We build machining centres and need a ball screw with a flanged nut for a horizontal feed axis. Bought units arrive late and hold up our assembly line, so we want to make our own.

1. Volume is 2,000 a year, at a making cost under €280 each.
2. The slide travels at least 275 mm. The screw may be 530 mm long over all and the nut 80 mm. The set weighs at most 5.5 kg, so that one fitter can hold it in line.
3. The slide must reach 15 m/min. The motor gives up to 1,800 rpm and 100 Nm. Clockwise rotation, seen from behind the motor, draws the slide towards it.
4. Thrust peaks at 50 kN either way and averages 5 kN. Life is 2,000 km of travel. Separate guides take side loads.
5. No play on reversal. Travel error stays within 0.052 mm in 300 mm (ISO 3408, class T7). Idle drag is at most 0.5 Nm.
6. The slide has a 63 H7 bore and eight M8 threads on a 78 mm circle, 15 and 45 degrees either side of its horizontal centreline. Round the bore is a recess 95 mm in diameter and 16 mm deep, with walls 72 mm apart above and below.
7. Only the motor end is supported: a thrust bearing of 30 mm bore, 28 mm wide, an M30 x 1.5 locknut 18 mm wide, then a coupling of 25 mm bore and 40 mm depth, with a 5 mm cross pin 10 mm from the shaft's tip.
8. It works under a telescopic cover, in coolant mist and fine chips. Grease comes every 500 hours through an M8 x 1 line that reaches the nut's rim between two bolts.
9. Our shop has CNC lathes and mills, cylindrical grinding, presses, sheet metal and welding. Suppliers do castings, forgings, mouldings, gears, heat treatment, coating and surface finishing. Nobody here can grind or roll a helix of this size, and we will not buy machines for it.

---

**What the motor and the slide already settle**

1. **Lead: 10 mm, right-hand, single start.** At 15 m/min an 8 mm lead needs 1,875 rpm, over the motor's limit. A 12 mm lead needs 50,000 N × 0.012 m / (2π × 0.9) = 106 Nm, over its torque. A 10 mm lead needs 1,500 rpm and 88 Nm.

2. **Size: a 40 mm pitch circle with 6 mm balls.** The 63 mm bore limits the nut, and everything that returns the balls must fit inside it. The screw is 38 mm outside and about 33.9 mm at the groove's root. With a solid screw the set weighs 4.7 kg, so there is no need to drill it hollow.

3. **Thread: 380 mm.** Travel of 275 mm plus a 70.5 mm nut takes 345.5 mm, which leaves 34.5 mm for overrun and the end chamfers. With the bearing seat, locknut thread and journal the screw is 480 mm long.

4. **No tail bearing.** Taken as a free cantilever of 33.9 mm bar, 380 mm long, the screw whirls at 0.56 × (d/4) × √(E/ρ) / L² = about 168 Hz, or 10,000 rpm. It buckles at π²EI / (4L²) = about 230 kN, against 50 kN. The plain end can therefore stay free, and the groove runs straight out of it.

**Getting the balls back inside a 63 mm barrel**

5. **Internal deflectors, one to each circuit.** The nut's groove reaches 23.0 mm radius. A drilled return passage of 6.4 mm behind a 1 mm wall would reach 30.4 mm and leave 1.1 mm of barrel. An outside tube has no room either. A deflector lifts each ball over the screw's ridge and drops it one lead back. Its pocket reaches 26.8 mm radius and leaves at least 4.4 mm of barrel, under the grinding undercut.

6. **Four circuits.** I estimate a dynamic rating of 33 kN, so life at 5 kN is (33/5)³ = 287 million turns, or 2,870 km. That holds if 5 kN is the cube mean: 50 kN over a mere thousandth of the travel would halve it. The buyer must tell us the share of travel at each thrust. Rating goes with the number of circuits to the power 0.86. Three circuits would give about 26 kN and 1,370 km, which is too little. A fifth at the same spacing would make the nut 83 mm long, over the limit. Successive deflectors lie a turn and a quarter apart along the track, which spreads the unloaded gaps round the nut.

7. **21 balls to a circuit.** The closed path is about 130 mm long and the balls fill 126 mm, so they have room to roll. About 14 carry load at a time. At 50 kN, which turns the contact angle from 38 to about 43 degrees, each takes about 50,000 / (4 × 14 × sin 43°) = 1,310 N.

**No play from a single nut**

8. **Gothic arches and graded balls.** Two nuts braced against each other would need a second set of circuits, about 50 mm more length, and the limit is 80 mm. Instead, each groove has two arcs of 3.17 mm radius that meet the ball at 38 degrees. Balls graded 0.002 mm over the measured tracks touch all four flanks. The arches reach nearly 67 degrees in the screw and 69 in the nut, so that the contact stays off the edges as thrust turns it outward.

**Hard tracks that nobody can grind or roll**

9. **Screw: hard-turned in hardened shaft steel.** Cutting it soft and then hardening would bend it and change the lead, with no grinding to correct that. The bar comes induction hardened 3.5 mm deep and straightened. The groove is 2 mm deep, so its root stays in the hard skin, and no heat follows the cut. The 30 mm seat and thread lie 4 mm below the surface, in the tough core. The groove is polished; the seat and journal are ground between centres.

10. **Nut: nitriding steel 31CrMoV9.** A carburised nut distorts in the quench and would need helical grinding. This one is turned, grooved and milled from tempered bar, then nitrided without a quench. The groove is polished, and the barrel and the flange's seat are ground true to it. The groove must run out at both ends, and every hole must exist before hardening.

11. **Eased track ends.** A ramp, cut 6.6 mm wide, joins the arch to each side of a pocket, so that a ball takes up load gradually.

**8,000 deflectors and 4,000 wipers inside €280**

12. **Deflectors: moulded acetal.** The balls are unloaded there, so milled steel would add cost for strength that is not needed. The channel opens towards the mould's pull.

13. **Wipers: moulded TPU with a 0.7 mm lip on a conical neck.** The lip follows the screw's section, groove included, because a round lip would leave the groove open to chips. A solid ring that tight would drag. I estimate 10 N a lip, so the pair costs 2 × 10 N × 0.2 × 0.019 m = 0.08 Nm. The track crosses the nut's middle on the axis about which the second wiper is turned over, so one moulding fits both ends.

**The machine's faces**

14. **Flange: 93 mm across, 70 mm over the flats, 14 mm thick.** The M8 x 1 port has 3 mm of steel on each side and about 1.7 mm to the nearest bolt holes. A 2 mm duct leads to the bore behind the front wiper. Each bolt sees 50/8 = 6.25 kN.

15. **Drive end.** The thrust shoulder keeps a solid ring from 30 to 33.9 mm inside the groove's root: 50,000 N / 197 mm² = 254 MPa, before the bearing's corner radius is taken off. The hard skin, from 31 mm outwards, carries the thrust alone at about 335 MPa, far below its yield. If the cross pin takes all the torque, it sees 88 Nm / 25 mm = 3.5 kN at each end, or 179 MPa in shear.

**Bought in**
- 84 balls, 6.002 mm nominal, one grade to a nut
- Protective screw plug M8 x 1
- Lithium grease

**Order of assembly**
1. Wash the parts, measure both grooves and choose the ball grade.
2. Press the deflectors outward into their pockets from the bore.
3. Lay 21 balls in each circuit in grease, held by a sleeve just under the screw's root size.
4. Butt the sleeve against the screw's plain end and wind the screw in, pushing the sleeve out.
5. Run the full stroke and measure play and drag. Change the ball grade if needed.
6. Wind a wiper along the screw from each end, line up its lug and snap it in.
7. Grease the nut and plug the port. The plug's head stands 1.8 mm proud and the slide's recess leaves 1 mm, so the plug comes out before the nut goes in, and the grease line takes its place.

**Check against the brief**

| Target | Verdict |
|---|---|
| Cost under €280 | Not costed; pre-hardened bar, no helical grinding and moulded small parts serve it. Shop hours and suppliers' prices at 2,000 a year must be added up before release |
| Travel 275 mm | Met: about 306 mm with both lips clear of the end chamfers |
| Screw 530 mm, nut 80 mm | Met: 480 and 70.5 mm |
| Mass 5.5 kg | Met: 4.7 kg |
| 15 m/min within 1,800 rpm; direction | Met: 1,500 rpm, right-hand |
| 100 Nm at peak thrust | To be tested: 88 Nm at 90% efficiency |
| Peak thrust 50 kN | To be tested: static rating estimated at 85 kN |
| 2,000 km life | To be tested: 2,870 km estimated, if 5 kN is the cube mean |
| No play; class T7 | To be tested |
| Idle drag 0.5 Nm | To be tested: about 0.3 Nm estimated |
| Slide, bearing, locknut, coupling and grease line | Met: barrel 63 g6; flange 93, 70 and 14 mm in 95, 72 and 16; seat 30 h6; 22 mm of thread past the bearing for the 18 mm locknut; journal 25 h7, 50 mm long for 40; M8 x 1 port midway between two bolts |
| Mist and chips; greasing every 500 hours | To be tested |

**Trade-offs and open points**
- Both arches are stepped cuts, and polishing gives their final form. Ratings, preload and lead must be proved on the first pieces.
- The 28 mm bearing spans the relief beyond its 24 mm seat.
- The notch for the rear wiper's lug leaves 2.5 mm of barrel, and 1.5 mm at the end chamfer.
- Neighbouring pockets meet in a sharp edge close to the bore. Nitriding makes it brittle, and flakes would reach the balls. It must be broken before nitriding, which isn't in the model yet.
- There is no end stop. Past the plain end the nut drops its balls, so the machine needs limit switches, and buffers for the slide. Open until the buyer confirms both.
- The screw does not lock itself; a vertical axis would need a brake.

design.py (build123d, millimetres) builds the pieces and their assembly, and ends with product, the parts list, where each made piece names the folder of its shop programs. Its other words: bodies: what moves as one, the first standing still; joins: how the copies of a body hold; joints: a tree, each at 0 in the pose drawn; order: each copy with the way it comes from, and how far; show: about six seconds of the product at work; stands: false if it is held, hung or bolted down; mounted: what a wall, door or bench holds; comes_out: pulls right out; part_of: the larger machine; yearly: how many are made in a year; spec: the ratings, loads, sizes and flows of such a product; lead: screwed in along its way; fills: oil, gas, sand, potting or vacuum in a vessel, not drawn.

FILE: design.py
"""Ball screw 40 x 10, right hand, with a flanged nut and four internal ball returns."""
from math import acos, atan, cos, degrees, hypot, pi, radians, sin, sqrt, tan

from build123d import *


# Ball track: a gothic arch in screw and nut, square to the helix, so that each ball carries thrust either way
LEAD, PITCH_R = 10, 20
LEAD_ANGLE = degrees(atan(LEAD / (2 * pi * PITCH_R)))
BALL_D, OVERSIZE = 6, 0.002  # graded to the measured tracks: four-point contact, no play, a preload of 0.7 kN
ARCH_R, CONTACT_ANGLE = 3.17, 38  # at rest; the rated thrust turns it to 43 degrees, with a contact from 22 to 65
ARCH_SHIFT = (ARCH_R - BALL_D / 2) * Vector(cos(radians(CONTACT_ANGLE)), sin(radians(CONTACT_ANGLE)))
ARCH_DEPTH = sqrt(ARCH_R**2 - ARCH_SHIFT.Y**2) - ARCH_SHIFT.X

# Screw: z runs from the plain end to the drive end
SCREW_D, SCREW_L, TRACK_L = 38, 480, 380
RIDGE_FILLET, RIDGE_RUN_OUT = 0.2, 8  # the arch reaches nearly 67 degrees
CREASE_W, CREASE_DEPTH, CREASE_SLOPE = 0.3, 0.15, 20  # the fine line along the ridge
TAIL_CHAMFER, SHOULDER_CHAMFER, CHAMFER = 2.5, 1.5, 1
SEAT_D, SEAT_L = 29.99, 24  # 30 h6, for a double-row thrust bearing ZKLN 3062, 28 wide, which spans the relief
LOCK_D, LOCK_PITCH, LOCK_L = 30, 1.5, 26  # M30 x 1.5 with its relief, for a precision locknut with radial locking screws
LOCK_CREST_D = 29.92  # 6g, so that the bearing passes over it
RELIEF_D, RELIEF_W, RELIEF_FILLET = 27.7, 3.5, 0.6
JOURNAL_D = 24.99  # 25 h7, for a coupling or pulley
UNDERCUT_W, UNDERCUT_DEPTH, UNDERCUT_RAMP = 2.5, 0.3, 1  # DIN 509 E at the ground shoulders, without its root radius
PIN_D, PIN_FROM_TIP = 5, 10  # the hole goes right through
CENTRE_D, CENTRE_ANGLE = 5.3, 60  # DIN 332 A 2.5; a second one in the plain end
PILOT_D, PILOT_DEPTH, PILOT_POINT = 2.5, 4.6, 0.75  # clears the centre's tip
SEAT_END = TRACK_L + SEAT_L
LOCK_END = SEAT_END + LOCK_L

# Nut: z runs from its middle toward the flange. ISO 3408 / DIN 69051 form B, size 40
NUT_L, BARREL_D = 70.5, 62.98  # 63 g6, for the slide's H7 bore
FLANGE_D, FLANGE_T, FLATS = 93, 14, 70
BOLT_CIRCLE, BOLT_D, BOLT_SINK_D = 78, 9, 10  # for M8 bolts
BOLT_ANGLES = [side + a for side in (0, 180) for a in (-45, -15, 15, 45)]
BORE_D = 42  # the arch reaches 69 degrees
RUN_IN_D, RUN_IN_R, RUN_IN_ANGLE = 6.6, 12, 36  # at each end of a pocket a ramp, wider than the return channel, curves into the arch
TRACK_ANGLE = 90  # where the groove crosses the nut's middle
PORT_ANGLE = 30
PORT_D, PORT_PITCH, PORT_THREAD_L, PORT_DEPTH, DUCT_D = 8, 1, 8, 10, 2  # M8 x 1 grease port
WIPER_D, NOTCH_W, NOTCH_AT, NOTCH_ANGLE = 51, 6, 27, 237
RECESS_DEPTH, LUG_AT = 5, 26  # the barrel's end has the same recess and wiper, and a notch no deeper than the lug
SNAP_Z, SNAP_W, SNAP_H = 0.5, 2.2, 0.5  # groove for the wiper's bead
NUT_END = NUT_L / 2
FLANGE_BACK = NUT_END - FLANGE_T
RECESS_Z = NUT_END - RECESS_DEPTH

# Deflector: x points outward through its middle, z lies along the nut's axis
CIRCUITS, BALLS = 4, 21
RETURN_ANGLE, RETURN_LIFT = 38, 2.25  # half a return's span, and its rise over the ridge
CHANNEL_D, CHANNEL_FLARE, CHANNEL_ANGLE = 6.4, 3, 56
POCKET_R, POCKET_W, POCKET_END_D, POCKET_ANGLE = 26.8, 17, 25, 10  # with the sharp corners that a disc cutter leaves
DEFLECTOR_BORE = 38.5  # the screw's ridge would stop a loose deflector before it pinched a ball
DEFLECTOR_FOOT, DEFLECTOR_GRIP, DRAFT = 15.5, 0.08, 1
DEFLECTOR_L, SIDE_DRAFT, LEAD_IN = 27.8, 0.5, 0.5  # blunt ends to the channel's roof, and a chamfer that enters the pocket
RIB_D, RIB_PITCH, RIB_GRIP = 1.2, 14, 0.3  # crush ribs that hold and centre it between the pocket's walls
RIB_L, RIB_NOSE, RIB_TAPER = 7, 2, 8  # their noses run out into its sides
WELL, WELL_FLOOR, WELL_FILLET = [(-5.5, 7.2), (12, 0.2), (12, 7.2)], 1.6, 0.6  # cored corners that hold grease

# Wiper: z runs outward from the floor of its recess
WIPER_W, WIPER_WALL = 4.5, 1.5
LIP_T, LIP_R, NECK_FOOT = 0.7, 21.5, 1  # a thin lip on a conical neck, which gives with about 10 N all round
NECK_T, NECK_GAP = 0.9, 0.6  # across the neck, and between its foot and the rim
LIP_GRIP, RIM_GRIP = 0.3, 0.2  # stretch over the screw, and squeeze in recess and notch
BEAD_TOP = 2.5  # of the bead, and of the lug that keeps the lip in step with the groove

# Port plug
PLUG_HEAD_D, PLUG_HEAD_T = 11, 1.8
PLUG_L, PLUG_WALL, PLUG_SLOT = 6, 1.2, 1

# Pose, travel and rating
TAIL_OUT = 243  # from the flange's face to the screw's plain end
SCREW_TURN = 105  # of the cross hole from the x axis
NUT_AT = TAIL_OUT - NUT_END
TRACK_START = (NUT_AT + LEAD * (SCREW_TURN - TRACK_ANGLE) / 360) % LEAD  # height of the screw's groove on its x axis
TRAVEL = (TAIL_OUT - TRACK_L, TAIL_OUT - NUT_L)  # the whole nut stays on the thread
RATED_N, EFFICIENCY = 50000, 0.9  # peak thrust; ISO 3408-5 gives 85 kN at rest and 33 kN for a million turns


def polar(radius, angle, z=0):
    return Vector(radius * cos(radians(angle)), radius * sin(radians(angle)), z)


POSE = Location((0, NUT_END, FLATS / 2), (90, 0, 0))
PORT = Plane(polar(FLANGE_D / 2, PORT_ANGLE, NUT_END - FLANGE_T / 2), z_dir=polar(1, PORT_ANGLE))
RECESSES = [Rot(0, flip, 0) * Pos(0, 0, RECESS_Z) for flip in (0, 180)]
# Each deflector lies a turn and a quarter along the track from the one before.
POCKETS = [Pos(0, 0, step * LEAD * (1 + 1 / CIRCUITS)) * Rot(0, 0, TRACK_ANGLE + step * 360 / CIRCUITS)
           for step in (k - (CIRCUITS - 1) / 2 for k in range(CIRCUITS))]
RUN_INS = [pocket * Rot(0, 0, side * RUN_IN_ANGLE) * Pos(PITCH_R - RUN_IN_R, 0, side * LEAD * (RUN_IN_ANGLE / 360 - 1 / 2))
           * Rot(LEAD_ANGLE, 0, 0) for pocket in POCKETS for side in (1, -1)]


def screw_groove():
    """The screw's arch as (r, across), rounded into the ridge on both sides."""
    centre = Vector(PITCH_R + ARCH_SHIFT.X, -ARCH_SHIFT.Y)
    blend = degrees(acos((centre.X - SCREW_D / 2 + RIDGE_FILLET) / (ARCH_R + RIDGE_FILLET)))
    with BuildSketch() as section:
        with BuildLine():
            flank = RadiusArc((PITCH_R - ARCH_DEPTH, 0), centre + polar(ARCH_R, 180 - blend), ARCH_R)
            edge = JernArc(flank @ 1, flank % 1, RIDGE_FILLET, blend - RIDGE_RUN_OUT)
            end = Line(edge @ 1, edge @ 1 + edge % 1) @ 1
            mirror(about=Plane.XZ)
            Line(end, (end.X, -end.Y))
        make_face()
    return section.sketch


def nut_groove():
    """The nut's arch as (r, across)."""
    side = sqrt(ARCH_R**2 - ARCH_SHIFT.X**2) - ARCH_SHIFT.Y
    with BuildSketch() as section:
        with BuildLine():
            RadiusArc((PITCH_R, side), (PITCH_R + ARCH_DEPTH, 0), ARCH_R)
            mirror(about=Plane.XZ)
            Line((PITCH_R, -side), (PITCH_R, side))
        make_face()
    return section.sketch


def crease():
    with BuildSketch() as section:
        with Locations((SCREW_D / 2, LEAD / 2)):
            Trapezoid(CREASE_W + 4 * CREASE_DEPTH / tan(radians(CREASE_SLOPE)), 2 * CREASE_DEPTH, CREASE_SLOPE, rotation=90)
    return section.sketch


def helical(section, start, turns, angle=0):
    """Turns of a section that stands square to the helix, from the height start at that angle."""
    with BuildPart() as turn:
        with BuildLine():
            Helix(LEAD, LEAD, PITCH_R)
        with BuildSketch(Plane.XZ.rotated((LEAD_ANGLE, 0, 0))):
            add(section)
        sweep(is_frenet=True)
    return [Pos(0, 0, start + k * LEAD) * Rot(0, 0, angle) * turn.part for k in range(turns)]


def undercut(r, z, way):
    """Points (r, z) of the relief where a round meets its shoulder, running out along way."""
    return [(r - UNDERCUT_DEPTH, z), (r - UNDERCUT_DEPTH, z + way * (UNDERCUT_W - UNDERCUT_RAMP)), (r, z + way * UNDERCUT_W)]


def pocket_outline():
    """A deflector's seat across the axis, with ends as round as a disc cutter that passes the bore."""
    with BuildSketch() as outline:
        with BuildLine():
            back = CenterArc((0, 0), POCKET_R, -POCKET_ANGLE, 2 * POCKET_ANGLE)
            ends = [JernArc(back @ k, back % k * way, POCKET_END_D / 2, way * 90) for k, way in ((0, -1), (1, 1))]
            Line(ends[0] @ 1, ends[1] @ 1)
        make_face()
    return outline.sketch


def notch(width, at):
    with BuildSketch() as outline:
        SlotCenterPoint(polar(at - width / 2, NOTCH_ANGLE), polar(at, NOTCH_ANGLE), width)
    return outline.sketch


def ball_centre(angle):
    """The balls' way through a deflector: from the upper groove over the ridge into the lower one."""
    across = sin(pi / 2 * max(-1, min(1, angle / RETURN_ANGLE)))
    return polar(PITCH_R + RETURN_LIFT * (1 - across**4), angle, LEAD * (angle / 360 - across / 2))


def ball_places():
    """Evenly round each closed circuit: the return, then the loaded stretch of groove."""
    loaded = LEAD * (1 - 2 * RETURN_ANGLE / 360)
    with BuildLine() as circuit:
        Spline(*[ball_centre(a) for a in range(-RETURN_ANGLE, RETURN_ANGLE + 1, 2)])
        add(Pos(0, 0, -loaded / 2) * Rot(0, 0, RETURN_ANGLE) * Edge.make_helix(LEAD, loaded, PITCH_R))
    return [pocket * Pos(circuit.wire() @ (k / BALLS)) for pocket in POCKETS for k in range(BALLS)]


def make_screw():
    top, seat, lock, relief, journal = (d / 2 for d in (SCREW_D, SEAT_D, LOCK_CREST_D, RELIEF_D, JOURNAL_D))
    ramp = lock - relief
    centre = [(0, PILOT_DEPTH + PILOT_POINT), (PILOT_D / 2, PILOT_DEPTH),
              (PILOT_D / 2, (CENTRE_D - PILOT_D) / 2 / tan(radians(CENTRE_ANGLE / 2))), (CENTRE_D / 2, 0)]
    with BuildPart() as screw:
        with BuildSketch(Plane.XZ) as outline:
            Polygon(*centre, (top - TAIL_CHAMFER, 0), (top, TAIL_CHAMFER),
                    (top, TRACK_L - SHOULDER_CHAMFER), (top - SHOULDER_CHAMFER, TRACK_L), *undercut(seat, TRACK_L, 1),
                    (seat, SEAT_END - CHAMFER / 2), (seat - CHAMFER / 2, SEAT_END), (relief, SEAT_END),
                    (relief, SEAT_END + RELIEF_W - ramp), (lock, SEAT_END + RELIEF_W), (lock, LOCK_END - ramp), (relief, LOCK_END),
                    *undercut(journal, LOCK_END, 1), (journal, SCREW_L - CHAMFER), (journal - CHAMFER, SCREW_L),
                    *[(r, SCREW_L - z) for r, z in centre[::-1]], align=None)
            fillet(outline.vertices().sort_by_distance((relief, SEAT_END))[0], RELIEF_FILLET)
        revolve(axis=Axis.Z)
        for section in (screw_groove(), crease()):  # hard-turned instead of rolled
            add(helical(section, TRACK_START - 2 * LEAD, TRACK_L // LEAD + 3), mode=Mode.SUBTRACT)
        with Locations(Plane.YZ * Pos(0, SCREW_L - PIN_FROM_TIP)):
            Cylinder(PIN_D / 2, 2 * JOURNAL_D, mode=Mode.SUBTRACT)
    return screw.part


def make_nut():
    bore, recess, barrel, flange = (d / 2 for d in (BORE_D, WIPER_D, BARREL_D, FLANGE_D))
    steps = [(bore, 0), (recess, 0), (recess, SNAP_Z), (recess + SNAP_H, SNAP_Z), (recess + SNAP_H, SNAP_Z + SNAP_W),
             (recess, SNAP_Z + SNAP_W), (recess, RECESS_DEPTH - SNAP_H), (recess + SNAP_H, RECESS_DEPTH)]
    turns = int(NUT_L / LEAD) + 1
    with BuildPart() as nut:
        with BuildSketch(Plane.XZ):
            Polygon(*[(r, -RECESS_Z - z) for r, z in steps], (barrel - CHAMFER, -NUT_END), (barrel, CHAMFER - NUT_END),
                    *undercut(barrel, FLANGE_BACK, -1)[::-1], (flange - CHAMFER / 2, FLANGE_BACK), (flange, FLANGE_BACK + CHAMFER / 2),
                    (flange, NUT_END - CHAMFER), (flange - CHAMFER, NUT_END), *[(r, RECESS_Z + z) for r, z in steps[::-1]], align=None)
        revolve(axis=Axis.Z)
        Box(2 * FLANGE_D, FLATS, 2 * NUT_L, mode=Mode.INTERSECT)
        add(helical(nut_groove(), -turns / 2 * LEAD, turns, TRACK_ANGLE), mode=Mode.SUBTRACT)
        with Locations(*[polar(BOLT_CIRCLE / 2, a, NUT_END) for a in BOLT_ANGLES]):
            CounterSinkHole(BOLT_D / 2, BOLT_SINK_D / 2, counter_sink_angle=90)
        with BuildSketch(*map(Plane, POCKETS)):
            add(pocket_outline())
        extrude(amount=POCKET_W / 2, both=True, mode=Mode.SUBTRACT)
        with Locations(*RUN_INS):
            Torus(RUN_IN_R, RUN_IN_D / 2, mode=Mode.SUBTRACT)
        for end, at in zip(RECESSES, (NOTCH_AT, LUG_AT)):
            with BuildSketch(Plane(end)):
                add(notch(NOTCH_W, at))
        extrude(amount=RECESS_DEPTH, mode=Mode.SUBTRACT)
        with Locations(PORT):
            Hole(PORT_D / 2, PORT_THREAD_L)
            Hole((PORT_D - PORT_PITCH) / 2, PORT_DEPTH)
            Hole(DUCT_D / 2, flange - PITCH_R)
    return nut.part


def deflector_blank():
    """The pocket's shape, drafted from its flat feet, with a chamfered back and tapered ribs on its sides."""
    feet = Plane.YZ.offset(DEFLECTOR_FOOT)
    with BuildPart() as blank:
        with BuildSketch():
            add(pocket_outline())
            offset(amount=DEFLECTOR_GRIP / 2, kind=Kind.INTERSECTION)
        extrude(amount=(POCKET_W + DEFLECTOR_GRIP) / 2, both=True)
        chamfer(blank.edges().filter_by(Plane.XY), LEAD_IN)
        with BuildSketch(feet):
            Rectangle(DEFLECTOR_L, POCKET_W + DEFLECTOR_GRIP)
        extrude(amount=POCKET_R - DEFLECTOR_FOOT + 1, taper=SIDE_DRAFT, mode=Mode.INTERSECT)
        for start, length, taper in ((0, RIB_L, 0), (RIB_L, RIB_NOSE, RIB_TAPER)):
            with BuildSketch(feet.offset(start)):
                with GridLocations(RIB_PITCH, POCKET_W + RIB_GRIP - RIB_D, 2, 2):
                    RegularPolygon(RIB_D / 2, 6, major_radius=False)
            extrude(amount=length, taper=taper)
    return blank.part


def make_deflector():
    with BuildSketch() as channel:
        with BuildLine():
            roof = CenterArc((0, 0), CHANNEL_D / 2, CHANNEL_FLARE - 90, 180 - 2 * CHANNEL_FLARE)
            Polyline(roof @ 0, roof @ 0 - roof % 0 * BALL_D, roof @ 1 + roof % 1 * BALL_D, roof @ 1)
        make_face()
    with BuildPart() as wells:
        with BuildSketch(Plane.YZ.offset(DEFLECTOR_FOOT - 1)) as corners:
            with PolarLocations(0, 2):
                Polygon(*WELL, align=None)
            fillet(corners.vertices(), WELL_FILLET)
        extrude(amount=POCKET_R - DEFLECTOR_FOOT, taper=DRAFT)
        with BuildSketch():
            add(pocket_outline())
            offset(amount=-WELL_FLOOR)
        extrude(amount=POCKET_W, both=True, mode=Mode.INTERSECT)
        fillet([e for e in wells.edges() if e.bounding_box().min.X > DEFLECTOR_FOOT], WELL_FILLET * 2 / 3)
    with BuildPart() as deflector:
        add(deflector_blank())
        Cylinder(DEFLECTOR_BORE / 2, 2 * POCKET_W, mode=Mode.SUBTRACT)
        for angle in range(-CHANNEL_ANGLE, CHANNEL_ANGLE + 1, 4):
            way = (ball_centre(angle + 0.1) - ball_centre(angle - 0.1)).normalized()
            with BuildSketch(Plane(ball_centre(angle), x_dir=Vector(1, 0, 0) - way * way.X, z_dir=way)):
                add(channel.sketch)
        loft(mode=Mode.SUBTRACT)
        add(wells.part, mode=Mode.SUBTRACT)
    return deflector.part


def make_wiper():
    rim = WIPER_D / 2 + RIM_GRIP
    neck, lip = rim - WIPER_WALL - NECK_GAP, WIPER_W - LIP_T
    lean = (neck - LIP_R) / (WIPER_W - NECK_FOOT)
    with BuildPart() as opening:  # the screw's own form, a little tight
        Cylinder(SCREW_D / 2 - LIP_GRIP, 2 * LEAD)
        add(helical(Pos(-LIP_GRIP, 0) * screw_groove(), -RECESS_Z % LEAD - 3 * LEAD, 4, TRACK_ANGLE), mode=Mode.SUBTRACT)
    with BuildPart() as wiper:
        with BuildSketch(Plane.XZ):
            Polygon((rim, 0), (rim, SNAP_Z), (rim + SNAP_H, BEAD_TOP - SNAP_H), (rim + SNAP_H, BEAD_TOP), (rim, BEAD_TOP), (rim, WIPER_W),
                    (rim - WIPER_WALL + WIPER_W * tan(radians(DRAFT)), WIPER_W), (neck + NECK_GAP, NECK_FOOT), (neck, NECK_FOOT), (LIP_R, WIPER_W),
                    (0, WIPER_W), (0, lip), (LIP_R - NECK_T + LIP_T * lean, lip), (LIP_R - NECK_T + WIPER_W * lean, 0), align=None)
        revolve(axis=Axis.Z)
        with BuildSketch():
            add(notch(NOTCH_W + 2 * RIM_GRIP, LUG_AT))
            Circle(rim - WIPER_WALL / 2, mode=Mode.SUBTRACT)
        extrude(amount=BEAD_TOP)
        add(opening.part, mode=Mode.SUBTRACT)
    return wiper.part


def make_plug():
    with BuildPart() as plug:
        with BuildSketch():
            Circle(PLUG_HEAD_D / 2)
        extrude(amount=PLUG_HEAD_T)
        fillet(plug.edges().sort_by(Axis.Z)[-1], PLUG_HEAD_T / 3)
        with Locations((0, 0, PLUG_HEAD_T)):
            Box(PLUG_SLOT, PORT_D - 2 * PLUG_WALL, PLUG_HEAD_T, mode=Mode.SUBTRACT)
        with BuildSketch():
            Circle(PORT_D / 2)
            Circle(PORT_D / 2 - PLUG_WALL, mode=Mode.SUBTRACT)
        extrude(amount=-PLUG_L)
    return plug.part


def make_ball():
    with BuildPart() as ball:
        Sphere((BALL_D + OVERSIZE) / 2)
    return ball.part


if __name__ == "__main__":
    deflector, ball, wiper = make_deflector(), make_ball(), make_wiper()
    assembly = Compound(children=[
        POSE * make_nut(),  # Nut-1
        *[POSE * pocket * deflector for pocket in POCKETS],  # Deflector
        *[POSE * place * ball for place in ball_places()],  # Ball
        *[POSE * recess * wiper for recess in RECESSES],  # Wiper
        POSE * Pos(0, 0, -NUT_AT) * Rot(0, 0, SCREW_TURN) * make_screw(),  # Screw-1
        POSE * PORT.location * make_plug(),  # Port plug-1
    ])


def placed(point):
    """A point of the nut, in the product's frame."""
    return (POSE * Pos(point)).position


MIDDLE, FRONT = POSE.position, POSE.z_axis.direction
RETURNS_FIRST = sorted(enumerate(place.position for place in ball_places()), key=lambda ball: -round(hypot(ball[1].X, ball[1].Y), 1))

product = {
    "name": "Ball screw 40 x 10 with flanged nut",
    "yearly": 2000,
    "part_of": "feed axis of a machine tool",
    "pieces": {
        # Nitrided at size instead of carburised and thread-ground
        "Nut": {"folder": "nut", "material": "nitriding steel 31CrMoV9", "finish": "grey steel",
                "threads": [{"male": False, "d": PORT_D, "pitch": PORT_PITCH, "from": PORT.origin, "to": PORT.origin - PORT.z_dir * PORT_THREAD_L}]},
        "Deflector": {"folder": "deflector", "material": "acetal (POM)", "finish": "white plastic"},
        "Wiper": {"folder": "wiper", "material": "TPU", "finish": "black plastic"},
        # Cf53 bar as sold for whirling: induction hardened to 60 HRC 3.5 deep, tempered, straightened and ground
        "Screw": {"folder": "screw", "material": "hardened shaft steel", "finish": "bright steel",
                  "threads": [{"male": True, "d": LOCK_D, "pitch": LOCK_PITCH, "from": [0, 0, SEAT_END + RELIEF_W], "to": [0, 0, LOCK_END]}]},
        "Ball": {"bought": f"BALL {BALL_D + OVERSIZE:g}"},
        "Port plug": {"bought": "protective screw plug M8x1", "material": "LDPE", "finish": "#d8352a plastic", "grams": 0.3,
                      "threads": [{"male": True, "d": PORT_D, "pitch": PORT_PITCH, "from": [0, 0, 0], "to": [0, 0, -PLUG_L]}]},
    },
    "bodies": {"nut": ["Nut-1"], "screw": ["Screw-1"]},
    "joins": [*[[f"Deflector-{k + 1}", "Nut-1", "press"] for k in range(CIRCUITS)], ["Wiper-1", "Nut-1", "snap"], ["Wiper-2", "Nut-1", "snap"]],
    "joints": [{"name": "drive", "type": "screw", "on": "nut", "moves": "screw", "at": MIDDLE, "axis": FRONT, "pitch": LEAD,
                "range": [mm * 360 / LEAD for mm in TRAVEL], "comes_out": True}],
    # Deflectors and balls go in along the bore, then outward into their seats.
    # Grease and a loading sleeve hold the balls until the screw pushes the sleeve out; the sleeve is left out
    "order": [{"put": ["Nut-1"]},
              *[{"put": [f"Deflector-{k + 1}"], "path": [MIDDLE - placed(pocket.x_axis.direction * PITCH_R), FRONT * NUT_L]} for k, pocket in enumerate(POCKETS)],
              *[{"put": [f"Ball-{k + 1}"], "path": [placed((0, 0, at.Z)) - placed(at), FRONT * NUT_L]} for k, at in RETURNS_FIRST],
              {"put": ["Screw-1"], "from": FRONT, "travel": TAIL_OUT + LEAD, "lead": LEAD, "at": MIDDLE},
              {"put": ["Wiper-1"], "from": FRONT, "travel": SCREW_L - TAIL_OUT + LEAD},
              {"put": ["Wiper-2"], "from": -FRONT, "travel": TAIL_OUT - NUT_L + LEAD},
              {"put": ["Port plug-1"], "from": placed(PORT.z_dir) - MIDDLE, "travel": PORT_DEPTH}],
    "show": [{"move": {"drive": 360 * turns}, "seconds": seconds} for turns, seconds in ((12, 2), (-8, 3), (0, 1.5))],
    "fills": [{"in": "Nut-1", "of": "lithium grease", "litres": 0.009}],
    "spec": {"size": [FLANGE_D, SCREW_L, FLATS], "grams": 4700,
             "mates": [["Nut-1", "ball nut 40"], ["Nut-1", "M8x1"], ["Screw-1", "shaft seat 6206"], ["Screw-1", "KM 6 thread"]],
             "loads": [{"on": "Screw-1", "newtons": RATED_N, "way": -FRONT, "at": placed((0, 0, TRACK_L - NUT_AT))},
                       {"joint": "drive", "newton_metres": round(RATED_N * LEAD / (2000 * pi * EFFICIENCY))}]},
    "stands": False,
    "mounted": ["Nut-1"],  # on the slide; the machine's fixed bearing holds the screw as well
}
